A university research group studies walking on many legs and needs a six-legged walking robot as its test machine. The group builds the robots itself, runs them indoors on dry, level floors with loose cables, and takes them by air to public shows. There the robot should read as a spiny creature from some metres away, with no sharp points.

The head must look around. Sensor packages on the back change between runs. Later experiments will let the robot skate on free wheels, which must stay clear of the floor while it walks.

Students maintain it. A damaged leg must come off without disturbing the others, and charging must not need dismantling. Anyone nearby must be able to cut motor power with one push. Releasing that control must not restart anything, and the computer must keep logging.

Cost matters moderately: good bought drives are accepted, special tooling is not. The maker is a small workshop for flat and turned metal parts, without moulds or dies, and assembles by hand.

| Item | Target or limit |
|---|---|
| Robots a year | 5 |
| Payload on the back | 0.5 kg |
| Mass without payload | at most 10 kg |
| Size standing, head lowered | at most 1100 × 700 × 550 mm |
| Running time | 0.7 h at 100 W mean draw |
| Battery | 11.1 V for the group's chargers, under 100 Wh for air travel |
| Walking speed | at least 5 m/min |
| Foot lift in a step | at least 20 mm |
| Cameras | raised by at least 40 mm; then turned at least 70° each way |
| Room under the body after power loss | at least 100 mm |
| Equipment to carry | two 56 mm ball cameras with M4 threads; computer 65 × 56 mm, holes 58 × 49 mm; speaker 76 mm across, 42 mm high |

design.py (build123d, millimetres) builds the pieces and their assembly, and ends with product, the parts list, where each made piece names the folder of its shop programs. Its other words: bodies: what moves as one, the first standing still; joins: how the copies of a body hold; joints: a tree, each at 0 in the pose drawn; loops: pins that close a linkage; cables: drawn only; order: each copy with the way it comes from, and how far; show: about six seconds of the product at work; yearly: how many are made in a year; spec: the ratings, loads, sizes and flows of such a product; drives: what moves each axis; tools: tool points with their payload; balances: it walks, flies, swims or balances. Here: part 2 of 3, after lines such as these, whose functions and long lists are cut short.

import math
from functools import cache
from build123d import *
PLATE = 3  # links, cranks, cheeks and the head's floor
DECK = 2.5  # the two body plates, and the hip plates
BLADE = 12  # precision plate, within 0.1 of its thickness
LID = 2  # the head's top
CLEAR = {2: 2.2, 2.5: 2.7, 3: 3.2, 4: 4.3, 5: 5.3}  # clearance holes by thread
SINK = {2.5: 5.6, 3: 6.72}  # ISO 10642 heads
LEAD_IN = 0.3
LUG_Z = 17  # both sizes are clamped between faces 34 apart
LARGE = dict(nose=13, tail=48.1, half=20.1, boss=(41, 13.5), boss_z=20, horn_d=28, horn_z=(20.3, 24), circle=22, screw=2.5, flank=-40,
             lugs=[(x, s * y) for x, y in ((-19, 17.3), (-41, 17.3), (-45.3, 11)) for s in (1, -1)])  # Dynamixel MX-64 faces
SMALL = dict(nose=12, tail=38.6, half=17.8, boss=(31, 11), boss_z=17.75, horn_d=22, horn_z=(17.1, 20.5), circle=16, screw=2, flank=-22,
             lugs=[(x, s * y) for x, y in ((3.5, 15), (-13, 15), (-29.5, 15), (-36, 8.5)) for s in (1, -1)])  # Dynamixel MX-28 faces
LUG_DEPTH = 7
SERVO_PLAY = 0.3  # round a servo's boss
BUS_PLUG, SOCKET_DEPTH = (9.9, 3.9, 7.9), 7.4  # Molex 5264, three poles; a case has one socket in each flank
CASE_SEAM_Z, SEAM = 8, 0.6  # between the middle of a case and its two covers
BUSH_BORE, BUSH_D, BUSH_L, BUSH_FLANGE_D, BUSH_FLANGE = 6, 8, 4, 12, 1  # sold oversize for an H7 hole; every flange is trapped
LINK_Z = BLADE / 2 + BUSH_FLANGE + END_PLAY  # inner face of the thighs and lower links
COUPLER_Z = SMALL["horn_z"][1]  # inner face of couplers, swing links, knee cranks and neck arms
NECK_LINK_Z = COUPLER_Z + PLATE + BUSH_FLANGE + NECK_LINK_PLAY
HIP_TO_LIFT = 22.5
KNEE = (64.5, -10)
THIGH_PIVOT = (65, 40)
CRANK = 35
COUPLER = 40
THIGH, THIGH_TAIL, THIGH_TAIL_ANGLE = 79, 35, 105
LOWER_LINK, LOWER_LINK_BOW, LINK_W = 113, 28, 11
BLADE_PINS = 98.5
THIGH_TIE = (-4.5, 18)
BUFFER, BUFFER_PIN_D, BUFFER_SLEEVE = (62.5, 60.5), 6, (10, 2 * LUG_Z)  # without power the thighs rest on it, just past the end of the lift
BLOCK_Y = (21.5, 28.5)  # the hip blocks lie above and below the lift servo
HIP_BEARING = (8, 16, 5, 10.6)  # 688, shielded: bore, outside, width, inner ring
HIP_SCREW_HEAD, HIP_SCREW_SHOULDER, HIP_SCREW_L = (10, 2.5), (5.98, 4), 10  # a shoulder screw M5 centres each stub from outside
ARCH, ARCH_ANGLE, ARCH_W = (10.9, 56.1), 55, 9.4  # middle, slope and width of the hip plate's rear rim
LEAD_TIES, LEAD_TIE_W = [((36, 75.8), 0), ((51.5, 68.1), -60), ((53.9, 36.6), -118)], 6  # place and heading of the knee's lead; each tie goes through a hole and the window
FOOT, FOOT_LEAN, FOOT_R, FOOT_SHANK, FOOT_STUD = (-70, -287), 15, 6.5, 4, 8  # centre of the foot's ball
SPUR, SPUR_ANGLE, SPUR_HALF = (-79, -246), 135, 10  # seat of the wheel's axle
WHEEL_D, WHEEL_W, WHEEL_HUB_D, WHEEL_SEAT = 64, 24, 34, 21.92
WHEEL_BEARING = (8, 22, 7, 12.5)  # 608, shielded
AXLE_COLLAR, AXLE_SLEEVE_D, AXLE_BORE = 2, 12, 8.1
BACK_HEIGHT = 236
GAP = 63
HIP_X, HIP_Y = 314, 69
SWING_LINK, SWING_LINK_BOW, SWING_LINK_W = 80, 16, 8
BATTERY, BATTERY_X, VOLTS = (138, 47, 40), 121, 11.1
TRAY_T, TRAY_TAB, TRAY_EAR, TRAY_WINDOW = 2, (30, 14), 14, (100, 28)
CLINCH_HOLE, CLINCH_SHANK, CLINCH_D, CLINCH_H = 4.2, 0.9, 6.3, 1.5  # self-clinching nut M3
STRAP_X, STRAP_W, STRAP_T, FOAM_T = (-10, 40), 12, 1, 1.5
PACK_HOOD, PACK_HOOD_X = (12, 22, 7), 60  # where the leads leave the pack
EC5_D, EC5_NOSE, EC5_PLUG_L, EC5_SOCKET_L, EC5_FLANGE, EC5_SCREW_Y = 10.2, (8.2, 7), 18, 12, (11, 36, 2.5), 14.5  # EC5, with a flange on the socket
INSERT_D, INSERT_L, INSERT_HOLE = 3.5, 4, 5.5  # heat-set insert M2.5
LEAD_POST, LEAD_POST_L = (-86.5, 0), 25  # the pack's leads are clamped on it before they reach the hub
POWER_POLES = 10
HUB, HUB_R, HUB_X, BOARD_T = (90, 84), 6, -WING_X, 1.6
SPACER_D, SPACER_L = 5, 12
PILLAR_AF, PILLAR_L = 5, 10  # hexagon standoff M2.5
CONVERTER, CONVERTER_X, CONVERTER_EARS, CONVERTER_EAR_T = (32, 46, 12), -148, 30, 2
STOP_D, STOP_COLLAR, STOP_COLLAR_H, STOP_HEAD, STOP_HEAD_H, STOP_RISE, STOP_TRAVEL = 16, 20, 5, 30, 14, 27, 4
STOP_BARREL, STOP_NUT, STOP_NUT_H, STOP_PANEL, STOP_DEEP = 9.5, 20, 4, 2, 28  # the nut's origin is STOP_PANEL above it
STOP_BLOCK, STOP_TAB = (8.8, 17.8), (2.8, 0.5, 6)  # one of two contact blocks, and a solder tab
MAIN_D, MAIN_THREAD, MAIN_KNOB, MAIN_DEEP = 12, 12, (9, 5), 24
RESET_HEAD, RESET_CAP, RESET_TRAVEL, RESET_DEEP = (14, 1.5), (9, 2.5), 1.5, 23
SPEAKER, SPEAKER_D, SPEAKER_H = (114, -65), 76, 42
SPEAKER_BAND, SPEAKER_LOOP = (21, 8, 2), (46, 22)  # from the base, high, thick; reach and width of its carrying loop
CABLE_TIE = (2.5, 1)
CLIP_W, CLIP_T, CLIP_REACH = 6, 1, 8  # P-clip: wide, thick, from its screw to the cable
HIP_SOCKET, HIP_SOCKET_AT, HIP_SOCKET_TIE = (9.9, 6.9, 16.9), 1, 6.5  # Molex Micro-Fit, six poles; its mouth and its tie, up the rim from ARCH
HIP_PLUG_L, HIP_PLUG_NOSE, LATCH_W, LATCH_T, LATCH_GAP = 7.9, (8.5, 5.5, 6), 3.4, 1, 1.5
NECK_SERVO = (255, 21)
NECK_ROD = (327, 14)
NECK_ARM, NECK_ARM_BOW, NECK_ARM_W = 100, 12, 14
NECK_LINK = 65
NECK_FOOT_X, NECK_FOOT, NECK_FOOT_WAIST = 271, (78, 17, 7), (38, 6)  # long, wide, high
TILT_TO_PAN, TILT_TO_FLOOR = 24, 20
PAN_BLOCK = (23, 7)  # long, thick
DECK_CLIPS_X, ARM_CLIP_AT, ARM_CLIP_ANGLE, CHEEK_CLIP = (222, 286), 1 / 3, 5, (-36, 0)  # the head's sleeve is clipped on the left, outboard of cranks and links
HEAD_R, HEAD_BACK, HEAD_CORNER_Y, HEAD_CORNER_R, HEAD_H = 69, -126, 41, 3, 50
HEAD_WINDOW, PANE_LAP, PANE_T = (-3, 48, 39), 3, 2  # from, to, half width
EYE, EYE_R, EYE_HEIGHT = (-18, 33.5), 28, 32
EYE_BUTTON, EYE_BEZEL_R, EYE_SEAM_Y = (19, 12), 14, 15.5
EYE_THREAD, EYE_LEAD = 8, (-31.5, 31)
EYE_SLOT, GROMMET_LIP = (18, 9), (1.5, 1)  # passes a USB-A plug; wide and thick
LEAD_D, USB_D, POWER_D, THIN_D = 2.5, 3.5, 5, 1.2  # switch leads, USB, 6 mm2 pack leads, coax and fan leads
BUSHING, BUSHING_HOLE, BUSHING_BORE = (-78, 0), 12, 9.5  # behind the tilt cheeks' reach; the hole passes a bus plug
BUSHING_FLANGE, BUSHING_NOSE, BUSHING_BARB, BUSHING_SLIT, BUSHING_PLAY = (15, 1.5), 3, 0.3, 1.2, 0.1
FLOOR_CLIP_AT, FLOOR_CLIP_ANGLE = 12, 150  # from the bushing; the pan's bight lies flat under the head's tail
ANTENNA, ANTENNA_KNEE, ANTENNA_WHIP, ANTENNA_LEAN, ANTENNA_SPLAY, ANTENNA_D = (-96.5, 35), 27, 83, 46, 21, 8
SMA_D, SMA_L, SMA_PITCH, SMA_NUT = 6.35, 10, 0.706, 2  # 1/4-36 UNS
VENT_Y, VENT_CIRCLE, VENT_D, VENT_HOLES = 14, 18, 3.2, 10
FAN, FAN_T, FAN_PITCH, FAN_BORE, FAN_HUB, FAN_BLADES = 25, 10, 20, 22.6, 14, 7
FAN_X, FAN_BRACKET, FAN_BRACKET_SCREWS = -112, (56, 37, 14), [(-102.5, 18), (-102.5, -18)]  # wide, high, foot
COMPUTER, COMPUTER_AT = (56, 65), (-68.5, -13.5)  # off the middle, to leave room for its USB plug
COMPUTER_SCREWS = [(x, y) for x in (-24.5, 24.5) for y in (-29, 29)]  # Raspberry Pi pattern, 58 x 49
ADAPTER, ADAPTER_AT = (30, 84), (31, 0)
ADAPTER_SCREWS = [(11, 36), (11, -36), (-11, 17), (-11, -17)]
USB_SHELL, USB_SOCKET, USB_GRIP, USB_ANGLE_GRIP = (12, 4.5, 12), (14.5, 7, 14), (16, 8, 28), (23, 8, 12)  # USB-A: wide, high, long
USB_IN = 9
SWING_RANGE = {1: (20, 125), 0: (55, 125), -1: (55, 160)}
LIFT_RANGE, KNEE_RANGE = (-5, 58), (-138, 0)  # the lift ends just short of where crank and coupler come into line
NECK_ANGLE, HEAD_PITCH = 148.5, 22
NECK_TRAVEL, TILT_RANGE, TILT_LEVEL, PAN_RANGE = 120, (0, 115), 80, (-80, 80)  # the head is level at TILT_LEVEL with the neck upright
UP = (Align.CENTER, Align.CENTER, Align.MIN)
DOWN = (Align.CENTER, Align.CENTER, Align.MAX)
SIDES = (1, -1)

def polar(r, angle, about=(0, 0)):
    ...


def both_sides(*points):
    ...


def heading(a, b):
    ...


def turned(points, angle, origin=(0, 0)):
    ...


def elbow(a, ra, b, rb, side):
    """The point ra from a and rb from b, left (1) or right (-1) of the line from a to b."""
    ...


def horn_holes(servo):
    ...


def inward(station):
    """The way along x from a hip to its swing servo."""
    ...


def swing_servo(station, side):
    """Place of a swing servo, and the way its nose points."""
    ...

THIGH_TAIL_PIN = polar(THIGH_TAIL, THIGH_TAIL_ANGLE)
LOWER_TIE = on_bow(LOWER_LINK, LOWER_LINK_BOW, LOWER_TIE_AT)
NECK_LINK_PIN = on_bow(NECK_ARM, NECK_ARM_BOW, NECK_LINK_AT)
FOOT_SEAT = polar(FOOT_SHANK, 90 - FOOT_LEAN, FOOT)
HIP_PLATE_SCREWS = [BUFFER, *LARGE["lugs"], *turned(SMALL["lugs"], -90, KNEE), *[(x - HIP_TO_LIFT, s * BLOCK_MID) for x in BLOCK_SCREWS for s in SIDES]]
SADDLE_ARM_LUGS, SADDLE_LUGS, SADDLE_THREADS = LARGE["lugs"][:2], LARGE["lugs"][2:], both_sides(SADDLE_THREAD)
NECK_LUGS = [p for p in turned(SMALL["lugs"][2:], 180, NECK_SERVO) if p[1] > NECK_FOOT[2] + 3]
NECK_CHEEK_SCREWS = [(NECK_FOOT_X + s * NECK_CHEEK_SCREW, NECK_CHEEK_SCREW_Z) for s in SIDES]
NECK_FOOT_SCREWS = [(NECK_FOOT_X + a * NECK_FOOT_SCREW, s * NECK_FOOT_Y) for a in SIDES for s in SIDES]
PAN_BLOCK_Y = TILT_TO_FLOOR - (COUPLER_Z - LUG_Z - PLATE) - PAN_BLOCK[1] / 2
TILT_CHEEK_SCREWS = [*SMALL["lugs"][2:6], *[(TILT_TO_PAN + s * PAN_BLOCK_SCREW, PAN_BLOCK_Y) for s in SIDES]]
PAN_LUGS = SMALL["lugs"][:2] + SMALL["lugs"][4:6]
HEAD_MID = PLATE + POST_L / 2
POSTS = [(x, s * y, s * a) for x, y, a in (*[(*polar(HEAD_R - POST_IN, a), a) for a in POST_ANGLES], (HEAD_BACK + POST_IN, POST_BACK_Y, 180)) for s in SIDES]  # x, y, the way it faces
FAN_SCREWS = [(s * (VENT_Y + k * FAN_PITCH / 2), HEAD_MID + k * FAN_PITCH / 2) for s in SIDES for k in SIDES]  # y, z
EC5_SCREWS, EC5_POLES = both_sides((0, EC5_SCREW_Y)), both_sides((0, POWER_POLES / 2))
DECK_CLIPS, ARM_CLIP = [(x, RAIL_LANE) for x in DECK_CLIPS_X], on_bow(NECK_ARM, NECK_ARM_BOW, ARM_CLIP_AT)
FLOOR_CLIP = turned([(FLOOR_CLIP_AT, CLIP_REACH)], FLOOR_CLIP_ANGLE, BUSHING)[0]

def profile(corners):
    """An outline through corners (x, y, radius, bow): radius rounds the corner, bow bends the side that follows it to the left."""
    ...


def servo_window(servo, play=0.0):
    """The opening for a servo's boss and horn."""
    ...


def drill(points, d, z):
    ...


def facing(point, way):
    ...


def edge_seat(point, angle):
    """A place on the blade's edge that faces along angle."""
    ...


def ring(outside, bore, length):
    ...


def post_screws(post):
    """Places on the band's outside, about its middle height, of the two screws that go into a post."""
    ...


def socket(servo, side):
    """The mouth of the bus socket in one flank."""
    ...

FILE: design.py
def make_servo_case(servo):
    nose, tail, half = servo["nose"], -servo["tail"], servo["half"]
    outline = profile([(tail, -half, 2), (nose, -half, 6), (nose, half, 6), (tail, half, 2)])
    with BuildSketch() as seam:
        add(outline)
        offset(amount=-SEAM / 2, mode=Mode.SUBTRACT)
    with BuildPart() as case:
        extrude(outline, LUG_Z, both=True)
        for s in SIDES:
            extrude(seam.sketch.moved(Location((0, 0, s * CASE_SEAM_Z))), SEAM / 2, both=True, mode=Mode.SUBTRACT)
        extrude(servo_window(servo, SERVO_PLAY), servo["boss_z"], both=True)
        with Locations(*[facing((0, 0, s * (servo["horn_z"][0] - 0.1)), (0, 0, s)) for s in SIDES]):
            Cylinder(servo["horn_d"] / 2 + 0.4, 2, align=UP, mode=Mode.SUBTRACT)
        Hole(4.03)
        with Locations(*[facing((x, y, s * LUG_Z), (0, 0, s)) for x, y in servo["lugs"] for s in SIDES]):
            Hole(2.5 / 2, LUG_DEPTH)
        with Locations(*[socket(servo, s) for s in SIDES]):
            Box(*BUS_PLUG[:2], SOCKET_DEPTH, align=DOWN, mode=Mode.SUBTRACT)
    return case.part


def make_servo_output(servo):
    """Output shaft with its horn, and the idler disc at the other end; each has a sunk screw in its middle."""
    (inner, outer), head = servo["horn_z"], 2.2 * servo["screw"]
    with BuildPart() as output:
        Cylinder(4, 2 * outer)
        with Locations(*[(0, 0, s * (inner + outer) / 2) for s in SIDES]):
            Cylinder(servo["horn_d"] / 2, outer - inner)
        drill(horn_holes(servo), servo["screw"], 0)
        with BuildSketch(*[facing((0, 0, s * outer), (0, 0, s)) for s in SIDES]):
            Circle(head / 2 + SEAM)
            Circle(head / 2, mode=Mode.SUBTRACT)
            RegularPolygon(head / 5, 6, major_radius=False)
        extrude(amount=-1.5, mode=Mode.SUBTRACT)
    return output.part


def make_bus_plug():
    """Origin at the mouth of its socket."""
    with BuildPart() as plug:
        with Locations((0, 0, -SOCKET_DEPTH)):
            Box(*BUS_PLUG, align=UP)
    return plug.part


def make_hip_socket():
    """Origin at its mouth."""
    with BuildPart() as housing:
        Box(*HIP_SOCKET, align=DOWN)
        Box(*HIP_PLUG_NOSE, align=DOWN, mode=Mode.SUBTRACT)
    return housing.part


def make_hip_plug():
    """Origin at the mouth of its socket, with the thumb latch toward y."""
    wide, high, _ = HIP_SOCKET
    with BuildPart() as plug:
        Box(wide, high, HIP_PLUG_L, align=UP)
        Box(*HIP_PLUG_NOSE, align=DOWN)
        with Locations((0, (high + LATCH_GAP) / 2, LATCH_T)):
            Box(LATCH_W, LATCH_GAP, LATCH_T, align=UP)
        with Locations((0, (high + LATCH_T) / 2 + LATCH_GAP, HIP_PLUG_L)):
            Box(LATCH_W, LATCH_T, HIP_PLUG_L + HIP_PLUG_NOSE[2] / 2, align=DOWN)
    return plug.part


def make_hip_screw():
    (head, high), (shoulder, long) = HIP_SCREW_HEAD, HIP_SCREW_SHOULDER
    with BuildPart() as screw:
        for d, length in ((shoulder, long), (5, HIP_SCREW_L)):
            Cylinder(d / 2, length, align=DOWN)
            chamfer(screw.edges().sort_by(Axis.Z)[0], LEAD_IN)
        Cylinder(head / 2, high, align=UP)
        fillet(screw.edges().sort_by(Axis.Z)[-1], 0.6 * high)
        with BuildSketch(Plane.XY.offset(high)):
            RegularPolygon(3 / 2, 6, major_radius=False)
        extrude(amount=-2, mode=Mode.SUBTRACT)
    return screw.part


def make_screw(name):
    """ISO 7380 button heads, plain and flanged, ISO 7045 pan and ISO 10642 countersunk heads."""
    standard, size = name.split(" M")
    d, length = map(float, size.split("x"))
    head, high, key = {2: (4, 1.6, 1.3), 2.5: (4.7, 1.4, 1.5), 3: (5.7, 1.65, 2), 4: (7.6, 2.2, 2.5), 5: (9.5, 2.75, 3), 8: (14, 4.4, 5)}[d]
    shank = [(0, -length), (0.38 * d, -length), (d / 2, 0.12 * d - length)]
    with BuildPart() as screw:
        with BuildSketch(Plane.XZ):
            with BuildLine():
                if standard == "ISO10642":
                    high = 0
                    Polyline(*shank, (d / 2, (d - SINK[d]) / 2), (SINK[d] / 2, 0), (0, 0), close=True)
                else:
                    Polyline((0.24 * head, high), (0, high), *shank, (d / 2, 0), (head / 2, 0), (head / 2, 0.15 * high))
                    SagittaArc((0.24 * head, high), (head / 2, 0.15 * high), 0.1 * high)
            make_face()
        revolve(axis=Axis.Z)
        if standard == "ISO7380-2":
            Cylinder(1.15 * d, 0.2 * d, align=UP)
        with BuildSketch(Plane.XY.offset(high)):
            RegularPolygon(key / 2, 6, major_radius=False)
        extrude(amount=-0.4 * d, mode=Mode.SUBTRACT)
    return screw.part


def make_bush():
    with BuildPart() as bush:
        Cylinder(BUSH_D / 2, BUSH_L - BUSH_FLANGE, align=DOWN)
        chamfer(bush.edges().sort_by(Axis.Z)[0], LEAD_IN)
        Cylinder(BUSH_FLANGE_D / 2, BUSH_FLANGE, align=UP)
        Hole(BUSH_BORE / 2)
    return bush.part


def make_inner_ring(bearing):
    return ring(bearing[3], bearing[0], bearing[2])


def make_outer_ring(bearing):
    return ring(bearing[1], bearing[3] + 0.3, bearing[2])


def make_wheel_hub():
    """The hard core of an inline skate wheel, with seats for two 608 bearings."""
    half, hub, seat, web = WHEEL_W / 2, WHEEL_HUB_D / 2, WHEEL_SEAT / 2, WHEEL_W / 2 - WHEEL_BEARING[2]
    with BuildPart() as core:
        with BuildSketch(Plane.XZ):
            with BuildLine():
                Polyline((hub, 0), (hub, 1 - half), (seat + 2, 1 - half), (seat + 1.5, -half), (seat, -half), (seat, -web), (seat - 2, -web), (seat - 2, 0))
                mirror(about=Plane.XZ)
            make_face()
        revolve(axis=Axis.Z)
    return core.part


def make_wheel_tyre():
    half, hub = WHEEL_W / 2, WHEEL_HUB_D / 2
    with BuildPart() as tyre:
        with BuildSketch(Plane.XZ):
            with BuildLine():
                Polyline((hub + 1, -half), (hub, 1 - half), (hub, 0))
                Spline((hub + 1, -half), (WHEEL_D / 2 - 5, -0.7 * half), (WHEEL_D / 2, 0), tangents=((1, 0), (0, 1)))
                mirror(about=Plane.XZ)
            make_face()
        revolve(axis=Axis.Z)
    return tyre.part


def make_foot():
    with BuildPart() as foot:
        Cylinder(FOOT_R, FOOT_SHANK + FOOT_R, align=UP)
        fillet(foot.edges().sort_by(Axis.Z)[-1], FOOT_R - 0.01)
        Cylinder(4 / 2, FOOT_STUD, align=DOWN)
    return foot.part


def make_battery():
    with BuildPart() as pack:
        Box(*BATTERY, align=UP)
        fillet(pack.edges().filter_by(Axis.X), 2)
        with Locations((PACK_HOOD_X, 0, BATTERY[2])):
            Box(*PACK_HOOD, align=UP)
    return pack.part


def closed_band(wide, high, width, thick):
    """A strap or cable tie along x, drawn shut round a section that stands on z = 0."""
    with BuildPart() as band:
        with BuildSketch(Plane.YZ):
            with Locations((0, high / 2)):
                RectangleRounded(wide + 2 * thick, high + 2 * thick, thick)
                Rectangle(wide, high, mode=Mode.SUBTRACT)
        extrude(amount=width / 2, both=True)
    return band.part


def make_strap():
    """Round the pack and the tray; origin on the tray's underside."""
    return closed_band(BATTERY[1], BATTERY[2] + FOAM_T + TRAY_T, STRAP_W, STRAP_T)


def make_cable_tie(wide, high):
    """Round a bar of a body plate or hip plate, and what lies on it."""
    return closed_band(wide, DECK + high, *CABLE_TIE)


def make_clip(d):
    """A P-clip, drawn shut on a cable along x. Origin under its screw."""
    with BuildPart() as clip:
        with BuildSketch(Plane.YZ):
            with Locations((-CLIP_W / 2, 0)):
                Rectangle(CLIP_W / 2 + CLIP_REACH - CLIP_T, 2 * CLIP_T, align=Align.MIN)
            with Locations((CLIP_REACH, CLIP_T + d / 2)):
                Circle(d / 2 + CLIP_T)
                Circle(d / 2, mode=Mode.SUBTRACT)
        extrude(amount=CLIP_W / 2, both=True)
        Hole(CLEAR[2.5] / 2)
    return clip.part


def ec5_sketch():
    """Two barrels side by side."""
    with BuildSketch() as shape:
        with Locations(*EC5_POLES):
            Circle(EC5_D / 2)
        Rectangle(EC5_D - 3, POWER_POLES)
    return shape.sketch


def make_pack_socket():
    """Origin at its mouth."""
    with BuildPart() as housing:
        extrude(ec5_sketch(), -EC5_SOCKET_L)
        with BuildSketch():
            RectangleRounded(*EC5_FLANGE[:2], 3)
        extrude(amount=-EC5_FLANGE[2])
        with Locations(*EC5_POLES):
            Hole(EC5_NOSE[0] / 2, EC5_NOSE[1])
        drill(EC5_SCREWS, CLEAR[2.5], 0)
    return housing.part


def make_pack_plug():
    """Origin at the mouth of its socket."""
    with BuildPart() as plug:
        extrude(ec5_sketch(), EC5_PLUG_L)
        with Locations(*EC5_POLES):
            Cylinder(EC5_NOSE[0] / 2, EC5_NOSE[1], align=DOWN)
    return plug.part


def make_insert():
    with BuildPart() as insert:
        Cylinder(INSERT_D / 2, INSERT_L, align=DOWN)
        Hole(2.5 / 2)
    return insert.part


def make_converter():
    with BuildPart() as case:
        Box(*CONVERTER, align=UP)
        fillet(case.edges().filter_by(Axis.Z), 3)
        Box(12, 2 * CONVERTER_EARS + 10, CONVERTER_EAR_T, align=UP)
        drill(both_sides((0, CONVERTER_EARS)), CLEAR[2.5], 0)
    return case.part


def make_clinch_nut():
    with BuildPart() as nut:
        Cylinder(CLINCH_D / 2, CLINCH_H, align=UP)
        Cylinder(CLINCH_HOLE / 2, CLINCH_SHANK, align=DOWN)
        Hole(3 / 2)
    return nut.part


def make_stop_body():
    """Stands on the panel at z = 0: a collar, and a threaded barrel through it."""
    with BuildPart() as body:
        Cylinder(STOP_COLLAR / 2, STOP_COLLAR_H, align=UP)
        fillet(body.edges().group_by(Axis.Z)[-1], 1.2)
        Cylinder(STOP_D / 2, STOP_BARREL, align=DOWN)
        with Locations((0, 0, STOP_COLLAR_H)):
            Cylinder(0.41 * STOP_D + 0.15, 2 * STOP_TRAVEL + 2, mode=Mode.SUBTRACT)  # the head's stem slides here
    return body.part


def make_stop_head():
    with BuildPart() as head:
        with Locations((0, 0, STOP_RISE)):
            Cylinder(STOP_HEAD / 2, STOP_HEAD_H, align=DOWN)
        fillet(head.edges().group_by(Axis.Z)[-1], STOP_HEAD_H / 2)
        fillet(head.edges().group_by(Axis.Z)[0], 1.5)
        with Locations((0, 0, STOP_COLLAR_H - 0.8)):
            Cylinder(0.41 * STOP_D, STOP_RISE - STOP_COLLAR_H - 2, align=UP)
        with BuildSketch(Plane.XY.offset(STOP_RISE)):  # arrows that show the way to turn
            for angle in (0, 120, 240):
                SlotArc(CenterArc((0, 0), 0.19 * STOP_HEAD, angle, 60), 0.035 * STOP_HEAD)
                with Locations(Location(polar(0.19 * STOP_HEAD, angle), angle + 30)):
                    RegularPolygon(0.07 * STOP_HEAD, 3)
        extrude(amount=-0.7, mode=Mode.SUBTRACT)
    return head.part


def make_stop_nut():
    with BuildPart() as nut:
        with Locations((0, 0, -STOP_PANEL - STOP_NUT_H / 2)):
            Cylinder(STOP_NUT / 2, STOP_NUT_H)
            with PolarLocations(STOP_NUT / 2, 12):
                Cylinder(0.05 * STOP_NUT, STOP_NUT_H, mode=Mode.SUBTRACT)
            Cylinder(STOP_D / 2, STOP_NUT_H, mode=Mode.SUBTRACT)
    return nut.part


def make_stop_contacts():
    """A coupling that clips on the end of the barrel, and two contact blocks."""
    (wide, long), coupling = STOP_BLOCK, 6
    with BuildPart() as contacts:
        with Locations((0, 0, -STOP_BARREL)):
            Box(STOP_COLLAR, STOP_COLLAR, coupling, align=DOWN)
        fillet(contacts.edges().filter_by(Axis.Z), 2)
        with Locations((0, 0, -STOP_DEEP)):
            with GridLocations(wide, 0, 2, 1):
                Box(wide - 0.3, long, STOP_DEEP - STOP_BARREL - coupling, align=UP)
            with GridLocations(wide, long - 1.6 * STOP_TAB[0], 2, 2):
                Box(*STOP_TAB, align=DOWN)
    return contacts.part


def make_main_switch():
    """Stands on the panel at z = 0: a threaded barrel through it, the contacts below and the knob above."""
    knob, high = MAIN_KNOB
    with BuildPart() as switch:
        Cylinder(MAIN_D / 2 + 1.5, 2, align=UP)
        Cylinder(MAIN_D / 2, MAIN_DEEP, align=DOWN)
        Cylinder(knob / 2, high, align=UP)
        fillet(switch.edges().sort_by(Axis.Z)[-1], knob / 4)
    return switch.part


def make_reset_body():
    """Stands on the panel at z = 0: a bezel, a threaded barrel, and the contact block below."""
    (head, high), (cap, thick) = RESET_HEAD, RESET_CAP
    with BuildPart() as body:
        Cylinder(head / 2, high, align=UP)
        chamfer(body.edges().sort_by(Axis.Z)[-1], high / 2)
        Cylinder(MAIN_D / 2, MAIN_THREAD, align=DOWN)
        Cylinder(MAIN_D / 2 - 1, RESET_DEEP, align=DOWN)
        with Locations((0, 0, high)):
            Hole(cap / 2 + 0.1, thick + RESET_TRAVEL + 0.1)
    return body.part


def make_reset_cap():
    with BuildPart() as cap:
        with Locations((0, 0, RESET_HEAD[1])):
            Cylinder(RESET_CAP[0] / 2, RESET_CAP[1], align=DOWN)
        fillet(cap.edges().sort_by(Axis.Z)[-1], LEAD_IN)
    return cap.part


def make_nut(d, across, high):
    with BuildPart() as nut:
        with BuildSketch():
            RegularPolygon(across / 2, 6, major_radius=False)
            Circle(d / 2, mode=Mode.SUBTRACT)
        extrude(amount=high)
    return nut.part


def make_speaker():
    r, h = SPEAKER_D / 2, SPEAKER_H
    with BuildPart() as speaker:
        with BuildSketch(Plane.XZ):
            Polygon((0, 0), (r - 4, 0), (r - 2, 3), (r - 2, h - 12), (r - 3, h - 3), (r - 6, h), (r - 9, h), (r - 10, h - 2), (14, h - 1), (0, h), align=None)
        revolve(axis=Axis.Z)
    return speaker.part


def make_speaker_band():
    """The bright band round the speaker's waist, drawn out into a carrying loop along x."""
    (low, high, thick), (reach, wide) = SPEAKER_BAND, SPEAKER_LOOP
    with BuildPart() as band:
        with BuildSketch(Plane.XY.offset(low)):
            for inset, mode in ((0, Mode.ADD), (thick, Mode.SUBTRACT)):
                Circle(SPEAKER_D / 2 - inset, mode=mode)
                with Locations((reach / 2, 0)):
                    RectangleRounded(reach - 2 * inset, wide - 2 * inset, 6 - inset, mode=mode)
        extrude(amount=high)
    return band.part


def make_eye():
    """Ball camera on a short stem, looking along x: a seam on each side, a bezel round the sunk lens, and a button on top."""
    with BuildPart() as eye:
        with Locations(Location((0, 0, EYE_HEIGHT), 180)):
            Sphere(EYE_R)
        with Locations(*[facing((0, s * EYE_SEAM_Y, EYE_HEIGHT), (0, 1, 0)) for s in SIDES]):
            Torus(math.sqrt(EYE_R ** 2 - EYE_SEAM_Y ** 2), SEAM, mode=Mode.SUBTRACT)
        with Locations(facing((EYE_R - 6, 0, EYE_HEIGHT), (1, 0, 0))):
            Cylinder(EYE_BEZEL_R, 4, align=UP)
            Cone(8, EYE_BEZEL_R, 6, align=UP, mode=Mode.SUBTRACT)
            Cylinder(5.5, 2, align=UP)
        with BuildSketch(Plane.XY.offset(EYE_HEIGHT + EYE_R)):
            RectangleRounded(*EYE_BUTTON, 4)
            offset(amount=-SEAM, mode=Mode.SUBTRACT)
        extrude(amount=-3, mode=Mode.SUBTRACT)
        Cylinder(6.5, EYE_HEIGHT - EYE_R + 2, align=UP)
        with Locations(facing((0, 0, 0), (0, 0, -1))):
            Hole(4 / 2, EYE_THREAD)
    return eye.part


def make_grommet():
    """Oval, with a hole for the lead.  Origin on the lid's underside."""
    (length, wide), (lip, thick) = EYE_SLOT, GROMMET_LIP
    with BuildPart() as grommet:
        with BuildSketch():
            SlotOverall(length, wide, rotation=90)
        extrude(amount=LID)
        with BuildSketch(Plane.XY.offset(-thick), Plane.XY.offset(LID)):
            SlotOverall(length + 2 * lip, wide + 2 * lip, rotation=90)
        extrude(amount=thick)
        Hole(USB_D / 2 + 0.1)
    return grommet.part


def make_neck_bushing():
    """Slit, so that it closes round the leads once their plugs are through. Origin on the floor's underside."""
    r, (flange, thick) = BUSHING_HOLE / 2, BUSHING_FLANGE
    with BuildPart() as bushing:
        Cylinder(r - BUSHING_PLAY, PLATE + BUSHING_PLAY, align=UP)
        with Locations((0, 0, PLATE + BUSHING_PLAY)):
            Cone(r + BUSHING_BARB, r - BUSHING_BARB, BUSHING_NOSE, align=UP)
        with PolarLocations(0, 2, angular_range=180):
            Box(flange, BUSHING_SLIT, flange, mode=Mode.SUBTRACT)
        Cylinder(flange / 2, thick, align=DOWN)
        Hole(BUSHING_BORE / 2)
        fillet(bushing.edges().group_by(Axis.Z)[0], 0.6 * thick)
    return bushing.part


def make_antenna():
    """Origin at its mouth; the whip leans toward -x."""
    knee = (0, 0, ANTENNA_KNEE - SMA_NUT - 1)
    with BuildPart() as antenna:
        Cylinder(ANTENNA_D / 2 + 0.5, knee[2], align=UP)
        with Locations(knee):
            Sphere(ANTENNA_D / 2 + 0.8)
        with Locations(Location(knee, (0, -ANTENNA_LEAN, 0))):
            Cone(ANTENNA_D / 2 + 0.2, ANTENNA_D / 2 - 0.5, ANTENNA_WHIP, align=UP)
        with Locations(facing((0, 0, 0), (0, 0, -1))):
            Hole(SMA_D / 2, 6)
    return antenna.part


def make_antenna_jack():
    with BuildPart() as jack:
        with BuildSketch():
            RegularPolygon(4, 6, major_radius=False)
        extrude(amount=-2)
        Cylinder(SMA_D / 2, SMA_L, align=UP)
        Cylinder(2, 7, align=DOWN)
    return jack.part


def make_fan():
    with BuildPart() as fan:
        with BuildSketch():
            RectangleRounded(FAN, FAN, 2)
            Circle(FAN_BORE / 2, mode=Mode.SUBTRACT)
            with GridLocations(FAN_PITCH, FAN_PITCH, 2, 2):
                Circle(1.4, mode=Mode.SUBTRACT)
        extrude(amount=FAN_T)
        Cylinder(FAN_HUB / 2, FAN_T - 0.5, align=UP)
        with PolarLocations(FAN_BORE / 2 - 2.3, 3, 90):
            Box(5.6, 2, 1.8, align=UP)
        with PolarLocations(FAN_HUB / 2 + 1.5, FAN_BLADES):
            with Locations(Location((0, 0, 6), (40, 0, 0))):
                Box(4, 6, 0.6)
    return fan.part


def make_module(size, screws, parts, ports):
    """A bought circuit board with its larger parts (x, y, long, wide, high) and its USB-A sockets."""
    with BuildPart() as module:
        with BuildSketch():
            RectangleRounded(*size, 3)
        extrude(amount=BOARD_T)
        for x, y, *box in parts:
            with Locations((x, y, BOARD_T)):
                Box(*box, align=UP)
        with Locations(*ports):
            Box(*USB_SOCKET, align=DOWN)
            Box(*USB_SHELL[:2], USB_IN, align=DOWN, mode=Mode.SUBTRACT)
        drill(screws, CLEAR[2.5], 0)
    return module.part


def make_usb_plug(grip):
    """Origin at the mouth of its socket. A grip that is wider than a straight plug's leads the cable off along x."""
    with BuildPart() as plug:
        with Locations(((grip[0] - USB_GRIP[0]) / 2, 0, USB_SHELL[2] - USB_IN)):
            Box(*grip, align=UP)
        fillet(plug.edges().filter_by(Axis.Z), 2)
        with Locations((0, 0, -USB_IN)):
            Box(*USB_SHELL, align=UP)
    return plug.part


USB_Z = BOARD_T + USB_SOCKET[1] / 2
COMPUTER_PARTS = [(-24.5, 0, 5, 50, 8.5), (-3, -5, 14, 14, 2), (22, 0, 12, 15, 6)]  # header, processor, video socket
COMPUTER_PORTS = [Plane((3.5, COMPUTER[1] / 2 + 2.5, USB_Z), (1, 0, 0), (0, 1, 0)).location]
ADAPTER_PARTS = [(7, 22, 10, 8, 7), (7, -10, 6, 10, 7), (-4, 0, 7, 7, 1.5)]  # root of its own USB lead, bus socket, inertial sensor
ADAPTER_PORTS = [Plane((-ADAPTER[0] / 2, y, USB_Z), (0, 1, 0), (-1, 0, 0)).location for _, y in both_sides(EYE_LEAD)]

# ================================================================ where each copy stands, what it moves with, and when it goes in
PLACES, BODIES = {}, {"frame": []}
JOINS, JOINTS, LOOPS, DRIVES, CABLES = [], [], [], [], []
FLIP, PLUG_TRAVEL = Rot(180, 0, 0), 12
BODY = Pos(0, 0, BACK_HEIGHT - DECK - GAP / 2)
# Lug, bracket and fan screws are locked too where they go into metal. Liquid lock is kept off the servo cases, the eyes and the pane: the saddle screws have a dry patch.
SCREWS = {"Horn screw, thread lock": "ISO7380 M2.5x6", "Small horn screw, thread lock": "ISO7045 M2x6", "Pan horn screw, thread lock": "ISO7045 M2x10", "Pivot screw, thread lock": "ISO7380-2 M3x8",
          "Flush screw, thread lock": "ISO10642 M3x10", "Handle screw, thread lock": "ISO7380 M5x10", "Axle screw, thread lock": "ISO7380 M8x40", "Post screw, thread lock": "ISO7380 M3x8",
          "Neck screw, thread lock": "ISO7380 M2.5x10", "Lug screw": "ISO10642 M2.5x8", "Saddle screw, thread lock": "ISO10642 M2.5x22", "Clamp screw, thread lock": "ISO7380 M2.5x8",
          "Eye screw": "ISO7380 M4x8", "Tray screw": "ISO7380 M3x6", "Bracket screw": "ISO7380 M2.5x5", "Board screw": "ISO7380 M2.5x16", "Fan screw": "ISO7045 M2x12"}


def world(frame, x=0, y=0, z=0):
    return [round(v, 3) for v in (frame * Pos(x, y, z)).position]


def way(frame, x=0, y=0, z=1):
    return [round(v, 6) for v in (frame * Pos(x, y, z)).position - frame.position]


def at(frame, point, angle=0):
    return frame * Pos(*point) * Rot(0, 0, angle)


def bar(frame, a, b):
    return at(frame, a, heading(a, b))


def on(frame, points, z, side=1):
    """Places that face outward from the plane z, on one side of a frame."""
    return [frame * Pos(x, y, side * z) * (Location() if side > 0 else FLIP) for x, y in points]


def copy(piece, place, body):
    PLACES.setdefault(piece, []).append(place)
    BODIES.setdefault(body, []).append(name := f"{piece}-{len(PLACES[piece])}")
    return name


def step(names, toward=None, travel=30):
    return {"put": names, "from": toward, "travel": travel} if toward else {"put": names}


def fit(piece, places, body, travel=30, back=False):
    """Copies that go in together along their own z."""
    return step([copy(piece, p, body) for p in places], way(places[0], z=-1 if back else 1), travel)


def group(name, steps, toward=None, travel=30):
    return [{"group": name, "steps": steps}, step(["@" + name], toward, travel)]


def side_plate(piece, frame, z, side, body, bushes=(), flange=-1):
    """One plate of a pair, its inner face at z, with its bushes pressed in from the inner (-1) or the outer face."""
    name = copy(piece, frame * Pos(0, 0, z if side > 0 else -z - PLATE), body)
    if not bushes:
        return [step([name], way(frame, z=side))]
    pressed = fit("Bush", on(frame, bushes, flange * (z + PLATE * (flange > 0)), side * flange), body)
    JOINS.extend([bush, name, "press"] for bush in pressed["put"])
    return group(f"{name} with bushes", [step([name]), pressed], way(frame, z=side))


def servo(size, frame, output, body, moves):
    return [copy(f"{size} servo", frame, body), copy(f"{size} servo output", output, moves)]


def plug_in(piece, place, into, body, *way_out):
    """A plug goes straight into its socket; way_out leads on from there, where the socket is hemmed in."""
    plugged = fit(piece, [place], body, PLUG_TRAVEL)
    JOINS.append([*plugged["put"], into, "press"])  # held by its contacts
    return {"put": plugged["put"], "path": [way(place, z=PLUG_TRAVEL), *way_out]} if way_out else plugged


def tie(piece, places, *round_pieces, body="frame"):
    ties = [copy(piece, place, body) for place in places]
    JOINS.extend([name, other, "tie"] for name in ties for other in round_pieces)
    return {"put": ties, "in_place": "tied"}


def pillar_on(frame, point, z, body):
    """A pillar on the outside of a left plate whose inner face is at z."""
    return [fit("Pillar", on(frame, [point], z + PLATE, -1), body), fit("Lug screw", on(frame, [point], -z), body)]


def hinge(name, parent, child, frame, limits=None, by=None, **more):
    JOINTS.append({"name": name, "type": "hinge", "on": parent, "moves": child, "at": world(frame), "axis": way(frame), **({"range": [round(v, 1) for v in limits]} if limits else {}), **more})
    if by:
        # stall torque and free speed on the pack's 11.1 V; the rating is 40% of stall, over a step
        rating = dict(rated=2.2, peak=5.5, speed=348) if by[0].startswith("Large") else dict(rated=0.9, peak=2.3, speed=300)
        DRIVES.append({"joint": name, "by": by, **rating, "brake": False})


def loop(a, b, frame):
    LOOPS.append({"between": [a, b], "at": world(frame), "axis": way(frame)})

def linkage(lift, knee):
    """The leg's pins for two crank angles: lift crank, thigh's tail, upper blade pin, knee crank, lower blade pin."""
    c, d = polar(CRANK, lift), polar(CRANK, knee, KNEE)
    t = elbow(THIGH_PIVOT, THIGH_TAIL, c, COUPLER, -1)
    u = polar(THIGH, heading(THIGH_PIVOT, t) - THIGH_TAIL_ANGLE, THIGH_PIVOT)
    return c, t, u, d, elbow(u, BLADE_PINS, d, LOWER_LINK, 1)


def foot_centre(lift, knee):
    _, _, u, _, l = linkage(lift, knee)
    return turned([FOOT], heading(l, u) - 90, u)[0]


def root(rising, low, high):
    """Where a rising function passes zero."""
    for _ in range(30):
        middle = (low + high) / 2
        low, high = (low, middle) if rising(middle) > 0 else (middle, high)
    return middle


def standing_lift(knee, height=0):
    """The lift crank's angle that sets the foot so high above the floor."""
    return root(lambda lift: FOOT_R + height - BODY.position.Z - foot_centre(lift, knee)[1], *LIFT_RANGE)


def hip_socket(plane, side):
    """The mouth of the socket on the inner face of one hip plate. It looks down the rear rim."""
    return at(plane, ARCH, ARCH_ANGLE) * Plane((HIP_SOCKET_AT, 0, side * (LUG_Z - HIP_SOCKET[1] / 2)), (0, side, 0), (-1, 0, 0)).location


def round_hip_plate(plane, point, angle, side):
    """The place of a tie round one hip plate."""
    return on(at(plane, point, angle), [(0, 0)], -LUG_Z - DECK, -side)[0]


def lay_out_leg(leg, station, side, swing, knee):
    """One leg with its swing drive is built and wired on the bench, slides in from the side between the body's plates, and is screwed and plugged from outside."""
    hip, thigh, shin, lower, coupler, wheel = (f"{leg} {part}" for part in ("hip", "thigh", "shin", "lower link", "coupler", "wheel"))
    lifter, kneer, swinger, pusher = (f"{leg} {part}" for part in ("lift crank", "knee crank", "swing crank", "swing link"))
    lift = standing_lift(knee)
    c, t, u, d, l = linkage(lift, knee)
    hip_axis = at(BODY, (station * HIP_X, side * HIP_Y), side * swing)
    plane = hip_axis * Pos(HIP_TO_LIFT, 0, 0) * Rot(90, 0, 0)
    lift_at, knee_at, thigh_at = at(plane, (0, 0), lift), at(plane, KNEE, knee), bar(plane, THIGH_PIVOT, u)
    lower_at, coupler_at, shin_at = bar(plane, d, l), bar(plane, c, t), at(plane, u, heading(l, u) - 90)
    place, nose = swing_servo(station, side)
    servo_at, crank_at = at(BODY, place, nose), at(BODY, place, side * swing + 180)
    ends = [polar(CRANK, side * swing + 180, p) for p in (place, (station * HIP_X, side * HIP_Y))]
    link_at = bar(BODY, *sorted(ends, key=lambda p: side * p[0]))
    normal, origin, hand = way(plane), [(0, 0)], side * inward(station)

    # the shin, with its foot and wheel
    blade = copy("Shin blade", shin_at, shin)
    steps = [step([blade])]
    for s in SIDES:
        steps.append(fit("Bush", on(plane, [u, l], BLADE / 2, s), shin))
        JOINS.extend([bush, blade, "press"] for bush in steps[-1]["put"])
    steps.append(fit("Foot", [shin_at * edge_seat(FOOT_SEAT, -90 - FOOT_LEAN)], shin))
    axle = shin_at * edge_seat(SPUR, SPUR_ANGLE)
    hub = axle * Pos(0, 0, AXLE_COLLAR + WHEEL_W / 2)
    core, web = copy("Skate wheel hub", hub, wheel), WHEEL_W / 2 - WHEEL_BEARING[2]
    wheel_steps = [step([core, copy("Skate wheel tyre", hub, wheel)])]
    for s in SIDES:
        seat = on(hub, origin, web, s)[0]
        rings = [copy("Wheel bearing outer ring", seat, wheel), copy("Wheel bearing inner ring", seat, shin)]
        JOINS.append([rings[0], core, "press"])  # a thumb's push; the axle screw then traps the hub's web between both bearings
        if s < 0:
            wheel_steps.append(fit("Bearing spacer", on(hub, origin, -web, s), shin))
        wheel_steps.append(step(rings, way(seat)))
    steps += [fit("Axle collar", [axle], shin), *group(wheel, wheel_steps, way(axle), 40), fit("Axle collar", on(hub, origin, WHEEL_W / 2), shin),
              fit("Axle screw, thread lock", on(hub, origin, WHEEL_W / 2 + AXLE_COLLAR), shin, 45)]

    # thighs and lower links, round their pins and ties
    steps.append(step([copy("Blade pin", at(plane, u), thigh), copy("Blade pin", at(plane, l), lower)], normal))
    for s in SIDES:
        steps += side_plate("Thigh", thigh_at, LINK_Z, s, thigh, [(0, 0), THIGH_TAIL_PIN]) + side_plate("Lower link", lower_at, LINK_Z, s, lower, origin)
        if s > 0:
            steps.append(step([copy("Thigh pin", thigh_at, hip), copy("Link pin", at(plane, t), coupler), copy("Link pin", lower_at, kneer),
                               copy("Link tie", at(thigh_at, THIGH_TIE), thigh), copy("Link tie", at(lower_at, LOWER_TIE), lower)], way(plane, z=-1)))
        for frame, tip, spacer, body in ((thigh_at, THIGH, THIGH_TIE, thigh), (lower_at, LOWER_LINK, LOWER_TIE, lower)):
            steps += [fit("Pivot screw, thread lock", on(frame, [(tip, 0)], LINK_Z + PLATE, s), body), fit("Horn screw, thread lock", on(frame, [spacer], LINK_Z + PLATE, s), body)]

    # the hip: two plates round both servos, the buffer and both blocks, whose tails hold the swing links' pin between them
    plates = {s: fit(f"{name} hip plate", on(plane, origin, LUG_Z, s), hip) for s, name in zip(SIDES, ("Left", "Right"))}
    steps.append(plates[1])
    lift_servo, knee_servo = servo("Large", plane, lift_at, hip, lifter), servo("Small", at(plane, KNEE, -90), knee_at, hip, kneer)
    steps += [step(lift_servo, way(plane, z=-1), 60), step(knee_servo, way(plane, z=-1), 60), plug_in("Bus plug", at(plane, KNEE, -90) * socket(SMALL, -1), knee_servo[0], hip)]
    steps += group(f"{leg} buffer", [fit("Buffer pin", [at(plane, BUFFER)], hip), fit("Buffer sleeve", on(plane, [BUFFER], -BUFFER_SLEEVE[1] / 2), hip, 40)], way(plane, z=-1), 60)
    link_steps = [step([copy("Crank pin", at(BODY, ends[0]), swinger)])]
    for s in SIDES:
        link_steps += side_plate("Swing link", link_at, COUPLER_Z, s, pusher, [(0, 0), (SWING_LINK, 0)])
        if s > 0:
            link_steps.append(fit("Crank pin", [at(BODY, ends[1])], hip, 60, back=True))
    blocks = {}
    for s in SIDES:
        block = copy("Hip block", on(hip_axis, origin, 0, s)[0], hip)
        seat = on(hip_axis, origin, BLOCK_Y[1] - HIP_BEARING[2], s)[0]
        rings = [copy("Hip bearing outer ring", seat, hip), copy("Hip bearing inner ring", seat, "frame")]
        stub = fit("Hip stub", on(hip_axis, origin, -GAP / 2, -s), "frame", back=True)
        JOINS.extend([[rings[0], block, "press"], [rings[1], *stub["put"], "press"]])
        blocks[s] = [*group(f"{block} with bearing", [step([block]), step(rings, way(seat)), stub], way(seat)),
                     fit("Flush screw, thread lock", on(hip_axis, [(-CRANK, 0)], BLOCK_Y[1], s), hip)]
    steps += [*group(pusher, link_steps + blocks[-1], way(plane, z=-1), 60), plug_in("Bus plug", plane * socket(LARGE, 1), lift_servo[0], hip), *blocks[1], plates[-1]]
    for s in SIDES:
        steps += [fit("Lug screw", on(plane, HIP_PLATE_SCREWS, LUG_Z + DECK, s), hip), fit("Pivot screw, thread lock", on(thigh_at, origin, LUG_Z + DECK, s), hip)]

    # the hip's own two leads end in one socket, tied to the plate that is further from the swing servo
    inlet = copy("Hip socket", hip_socket(plane, -hand), hip)
    steps += [step([inlet], way(plane, z=hand), 12),
              tie("Socket tie", [round_hip_plate(plane, polar(HIP_SOCKET_TIE, ARCH_ANGLE, ARCH), ARCH_ANGLE, -hand)], inlet, *plates[-hand]["put"], body=hip),
              tie("Lead tie", [round_hip_plate(plane, *lead, -hand) for lead in LEAD_TIES], *plates[-hand]["put"], body=hip),
              tie("Arch tie", [round_hip_plate(plane, ARCH, ARCH_ANGLE, hand)], *plates[hand]["put"], body=hip)]

    # couplers and cranks
    for s in SIDES:
        steps += side_plate("Coupler", coupler_at, COUPLER_Z, s, coupler, origin) + [fit("Pivot screw, thread lock", on(plane, [t], COUPLER_Z + PLATE, s), coupler)]
        if s > 0:
            steps.append(fit("Crank pin", [coupler_at], lifter, 60, back=True))
    for s in SIDES:
        steps += fit_crank("Large crank", LARGE, lift_at, s, lifter) + fit_crank("Knee crank", SMALL, knee_at, s, kneer)

    # the swing drive: a parallelogram from the servo's crank to the hip's tail
    swing_by = servo("Large", servo_at, crank_at, "frame", swinger)
    bench = [step(swing_by)]
    for s in SIDES:
        bench += [fit("Servo saddle", on(servo_at, origin, LUG_Z, s), "frame"), fit("Lug screw", on(servo_at, SADDLE_ARM_LUGS, LUG_Z + PLATE, s), "frame")]
    *lower_crank, tip_screw = fit_crank("Large crank", LARGE, crank_at, -1, swinger)
    steps += [*group(swinger, bench + lower_crank, [0, 0, -1], 90), tip_screw, *fit_crank("Large crank", LARGE, crank_at, 1, swinger)]

    # into the body
    steps = group(f"{leg} leg", steps, [0, side, 0], 150)
    for s, clamp in ((-1, "Lug screw"), (1, "Clamp screw, thread lock")):
        steps += [fit(screw, on(frame, points, GAP / 2 + DECK, s), "frame")
                  for screw, frame, points in (("Hip screw, thread lock", hip_axis, origin), (clamp, servo_at, SADDLE_THREADS), ("Saddle screw, thread lock", servo_at, SADDLE_LUGS))]
    steps += [plug_in("Bus plug", servo_at * socket(LARGE, hand), swing_by[0], "frame", way(servo_at, -25, 0, 0), [0, 100 * side, 0]),
              plug_in("Hip plug", hip_socket(plane, -hand), inlet, hip, way(plane, -25, 5, 5 * hand), [0, 0, 100])]

    # Only the cranks have ranges, which the controller keeps; the hinges that follow them are bounded by their loops.
    low, high = (side * (limit - swing) for limit in SWING_RANGE[station][::side])
    hinge(f"{leg} swing", "frame", swinger, servo_at, (low, high), swing_by)
    hinge(f"{leg} swing link", swinger, pusher, at(BODY, ends[0]))
    hinge(f"{leg} hip", "frame", hip, hip_axis)
    hinge(f"{leg} lift", hip, lifter, plane, [a - lift for a in LIFT_RANGE], lift_servo)
    hinge(f"{leg} coupler", lifter, coupler, coupler_at)
    hinge(f"{leg} thigh", hip, thigh, thigh_at)
    hinge(f"{leg} knee", hip, kneer, knee_at, [a - knee for a in KNEE_RANGE], knee_servo)
    hinge(f"{leg} lower link", kneer, lower, lower_at)
    hinge(f"{leg} shin", thigh, shin, shin_at)
    hinge(f"{leg} wheel", shin, wheel, hub)
    loop(pusher, hip, at(BODY, ends[1]))
    loop(coupler, thigh, at(plane, t))
    loop(lower, shin, at(plane, l))
    return steps, servo_at, plane


def fit_crank(piece, size, frame, side, body):
    z = size["horn_z"][1]
    return [*side_plate(piece, frame, z, side, body), fit("Horn screw, thread lock" if size is LARGE else "Small horn screw, thread lock", on(frame, horn_holes(size), z + PLATE, side), body),
            fit("Pivot screw, thread lock", on(frame, [(CRANK, 0)], z + PLATE, side), body)]


NECK = Pos(0, 0, BACK_HEIGHT) * Rot(90, 0, 0)
TILT_AXIS = polar(NECK_ARM, NECK_ANGLE, NECK_ROD)
YOKE = at(NECK, TILT_AXIS, -HEAD_PITCH)
HEAD = YOKE * Pos(TILT_TO_PAN, TILT_TO_FLOOR, 0) * Rot(-90, 0, 0)
NECK_SERVO_AT, PAN_SERVO_AT = at(NECK, NECK_SERVO, 180), HEAD * Pos(0, 0, PLATE + LUG_Z) * FLIP
COMPUTER_PLACE, ADAPTER_PLACE = on(HEAD, [COMPUTER_AT, ADAPTER_AT], PLATE + SPACER_L)
ARM = at(NECK, NECK_ROD, NECK_ANGLE)
POWER_CLIPS = {s: at(BODY, (*LEAD_POST, LEAD_POST_L + (1 - s) * CLIP_T - GAP / 2), 90 - 90 * s) for s in SIDES}
NECK_CLIPS = {"frame": on(BODY, DECK_CLIPS, GAP / 2 + DECK), "neck": on(at(ARM, ARM_CLIP, ARM_CLIP_ANGLE), [(0, 0)], COUPLER_Z + PLATE + PILLAR_L, -1),
              "yoke": on(YOKE, [CHEEK_CLIP], LUG_Z + PLATE + PILLAR_L, -1), "head": [at(HEAD, FLOOR_CLIP, FLOOR_CLIP_ANGLE) * FLIP]}


def lay_out_head():
    """The head, built up from its floor; and the steps that wire and close it once it hangs on the neck."""
    origin, up = [(0, 0)], way(HEAD)
    pan = servo("Small", PAN_SERVO_AT, PAN_SERVO_AT, "head", "yoke")
    steps = [step([copy("Head floor", HEAD, "head")]), step(pan, up, 50), fit("Lug screw", on(HEAD, PAN_LUGS, 0, -1), "head")]
    steps.append(plug_in("Bus plug", PAN_SERVO_AT * socket(SMALL, 1), pan[0], "head"))
    for piece, board, screws in (("Computer", COMPUTER_PLACE, COMPUTER_SCREWS), ("Bus adapter", ADAPTER_PLACE, ADAPTER_SCREWS)):
        steps += [fit("Board spacer", on(board, screws, -SPACER_L), "head"), fit(piece, [board], "head", 50), fit("Board screw", on(board, screws, BOARD_T), "head")]
    steps += [plug_in("Angled USB plug", COMPUTER_PLACE * COMPUTER_PORTS[0], "Computer-1", "head"),
              *[plug_in("USB plug", ADAPTER_PLACE * port, "Bus adapter-1", "head") for port in ADAPTER_PORTS]]
    fans = [step([copy("Fan bracket", HEAD * Pos(FAN_X, 0, PLATE), "head")]),
            fit("Fan", [HEAD * Plane((FAN_X, s * VENT_Y, HEAD_MID), (0, 1, 0), (-1, 0, 0)).location for s in SIDES], "head"),
            fit("Fan screw", [HEAD * facing((FAN_X - FAN_T, y, z), (-1, 0, 0)) for y, z in FAN_SCREWS], "head")]
    steps[3:3] = group("fans", fans, up, 50) + [fit("Bracket screw", on(HEAD, FAN_BRACKET_SCREWS, PLATE + TRAY_T), "head", 45)]
    middle, posts = HEAD * Pos(0, 0, HEAD_MID), [p[:2] for p in POSTS]
    steps += [fit("Head post", [at(middle, p[:2], p[2]) for p in POSTS], "head", 50), fit("Post screw, thread lock", on(HEAD, posts, 0, -1), "head"), fit("Head band", [middle], "head", 50)]
    steps += [fit("Horn screw, thread lock", [middle * place for place in post_screws(post)], "head") for post in POSTS]
    lid = [step([copy("Head top", HEAD * Pos(0, 0, HEAD_H - LID), "head")]), fit("Head window", on(HEAD, origin, HEAD_H - LID - PANE_T), "head", back=True),
           fit("Grommet", on(HEAD, both_sides(EYE_LEAD), HEAD_H - LID), "head"), fit("Eye camera", on(HEAD, both_sides(EYE), HEAD_H), "head"), fit("Eye screw", on(HEAD, both_sides(EYE), LID - HEAD_H, -1), "head"),
           fit("Antenna jack", on(HEAD, both_sides(ANTENNA), HEAD_H - LID), "head", back=True), fit("Antenna nut", on(HEAD, both_sides(ANTENNA), HEAD_H), "head"),
           fit("Antenna", [at(HEAD, (ANTENNA[0], s * ANTENNA[1], HEAD_H + SMA_NUT + 1), -s * ANTENNA_SPLAY) for s in SIDES], "head")]
    JOINS.append(["Neck bushing-1", "Head floor-1", "snap"])
    JOINS.append(["Head window-1", "Head top-1", "glue"])  # clear elastic tape, which lets the acrylic grow
    closing = [fit("Neck bushing", [at(HEAD, BUSHING)], "head", 15, back=True), plug_in("Bus plug", PAN_SERVO_AT * socket(SMALL, -1), pan[0], "head"),
               *group("lid", lid, up), fit("Post screw, thread lock", on(HEAD, posts, HEAD_H), "head")]
    block = YOKE * Pos(TILT_TO_PAN, PAN_BLOCK_Y, 0) * Rot(90, 0, 0)
    steps += [fit("Pan block", [block], "yoke"), fit("Pan horn screw, thread lock", on(block, horn_holes(SMALL), PAN_BLOCK[1] / 2), "yoke")]
    return steps, closing, pan


def lay_out_neck():
    """The neck: a crank and link raise the arms, which carry the tilt servo and the head."""
    origin = [(0, 0)]
    top = turned([NECK_LINK_PIN], NECK_ANGLE, NECK_ROD)[0]
    tip = elbow(NECK_SERVO, CRANK, top, NECK_LINK, 1)
    crank_at, link_at, horn_at = bar(NECK, NECK_SERVO, tip), bar(NECK, tip, top), at(ARM, (NECK_ARM, 0))
    raise_by, tilt_by = servo("Small", NECK_SERVO_AT, crank_at, "frame", "neck crank"), servo("Small", YOKE, horn_at, "yoke", "neck")
    steps = [step(raise_by)]
    for s, hand in zip(SIDES, ("Right", "Left")):
        cheek = copy(f"{hand} neck cheek", on(NECK, origin, LUG_Z, s)[0], "frame")
        bush = fit("Bush", on(NECK, [NECK_ROD], -LUG_Z, -s), "frame")
        JOINS.append([bush["put"][0], cheek, "press"])
        foot = copy("Neck foot", Pos(NECK_FOOT_X, -s * (LUG_Z + PLATE), BACK_HEIGHT) * Rot(0, 0, 90 + 90 * s), "frame")
        steps += group(f"{cheek} with foot", [step([cheek]), bush, step([foot], way(NECK, z=s)),
                                              fit("Lug screw", on(NECK, NECK_CHEEK_SCREWS, -LUG_Z, -s), "frame")], way(NECK, z=s))
        steps.append(fit("Lug screw", on(NECK, NECK_LUGS, LUG_Z + PLATE, s), "frame"))
        if s > 0:
            steps.append(fit("Neck rod", [ARM], "neck", 50, back=True))
    base = group("neck base", steps, [0, 0, 1]) + [fit("Neck screw, thread lock", on(BODY, NECK_FOOT_SCREWS, GAP / 2 + DECK + NECK_FOOT[2]), "frame")]
    base.append(plug_in("Bus plug", NECK_SERVO_AT * socket(SMALL, 1), raise_by[0], "frame"))

    head, closing, pan_by = lay_out_head()
    head += [fit("Right tilt cheek", on(YOKE, origin, LUG_Z), "yoke"), step(tilt_by, way(YOKE, z=-1), 50),
             *group("tilt cheek with pillar", [fit("Left tilt cheek", on(YOKE, origin, LUG_Z, -1), "yoke"), *pillar_on(YOKE, CHEEK_CLIP, LUG_Z, "yoke")], way(YOKE, z=-1))]
    head += [fit("Lug screw", on(YOKE, TILT_CHEEK_SCREWS, LUG_Z + PLATE, s), "yoke") for s in SIDES]
    steps = []
    for s in SIDES:
        arm = side_plate("Neck arm", ARM, COUPLER_Z, s, "neck", [NECK_LINK_PIN], flange=1)
        if s < 0:
            arm[0]["steps"] += pillar_on(ARM, ARM_CLIP, COUPLER_Z, "neck")
        steps += arm + side_plate("Neck crank", crank_at, COUPLER_Z, s, "neck crank", [(CRANK, 0)], flange=1)
        steps += [fit("Pivot screw, thread lock", on(ARM, origin, COUPLER_Z + PLATE, s), "neck"), fit("Small horn screw, thread lock", on(crank_at, horn_holes(SMALL), COUPLER_Z + PLATE, s), "neck crank")]
    steps += group("head", head, way(HEAD), 100) + [fit("Small horn screw, thread lock", on(horn_at, horn_holes(SMALL), COUPLER_Z + PLATE, s), "neck") for s in SIDES]
    steps.append(fit("Neck pin", [at(NECK, tip), at(NECK, top)], "neck link", 60))
    for s in SIDES:
        steps += side_plate("Neck link", link_at, NECK_LINK_Z, s, "neck link") + [fit("Pivot screw, thread lock", on(NECK, [tip, top], NECK_LINK_Z + PLATE, s), "neck link")]
    for body, clips in NECK_CLIPS.items():
        steps += [fit("Neck clip", clips, body, 12), fit("Bracket screw", [clip * Pos(0, 0, 2 * CLIP_T) for clip in clips], body, 12)]
    steps += [plug_in("Bus plug", YOKE * socket(SMALL, -1), tilt_by[0], "yoke"), *closing]

    hinge("neck lift", "frame", "neck crank", crank_at, (-NECK_TRAVEL, 0), raise_by)
    hinge("neck link", "neck crank", "neck link", link_at)
    hinge("neck arm", "frame", "neck", ARM)
    # Folded, the head lies close over the crank and between the front legs: the controller widens tilt and pan as the neck rises
    hinge("head tilt", "neck", "yoke", YOKE, TILT_RANGE, tilt_by[::-1], after={"neck lift": -NECK_TRAVEL})
    hinge("head pan", "yoke", "head", HEAD, PAN_RANGE, pan_by[::-1], after={"neck lift": -NECK_TRAVEL, "head tilt": TILT_LEVEL})
    loop("neck link", "neck", at(NECK, top))
    return base + steps
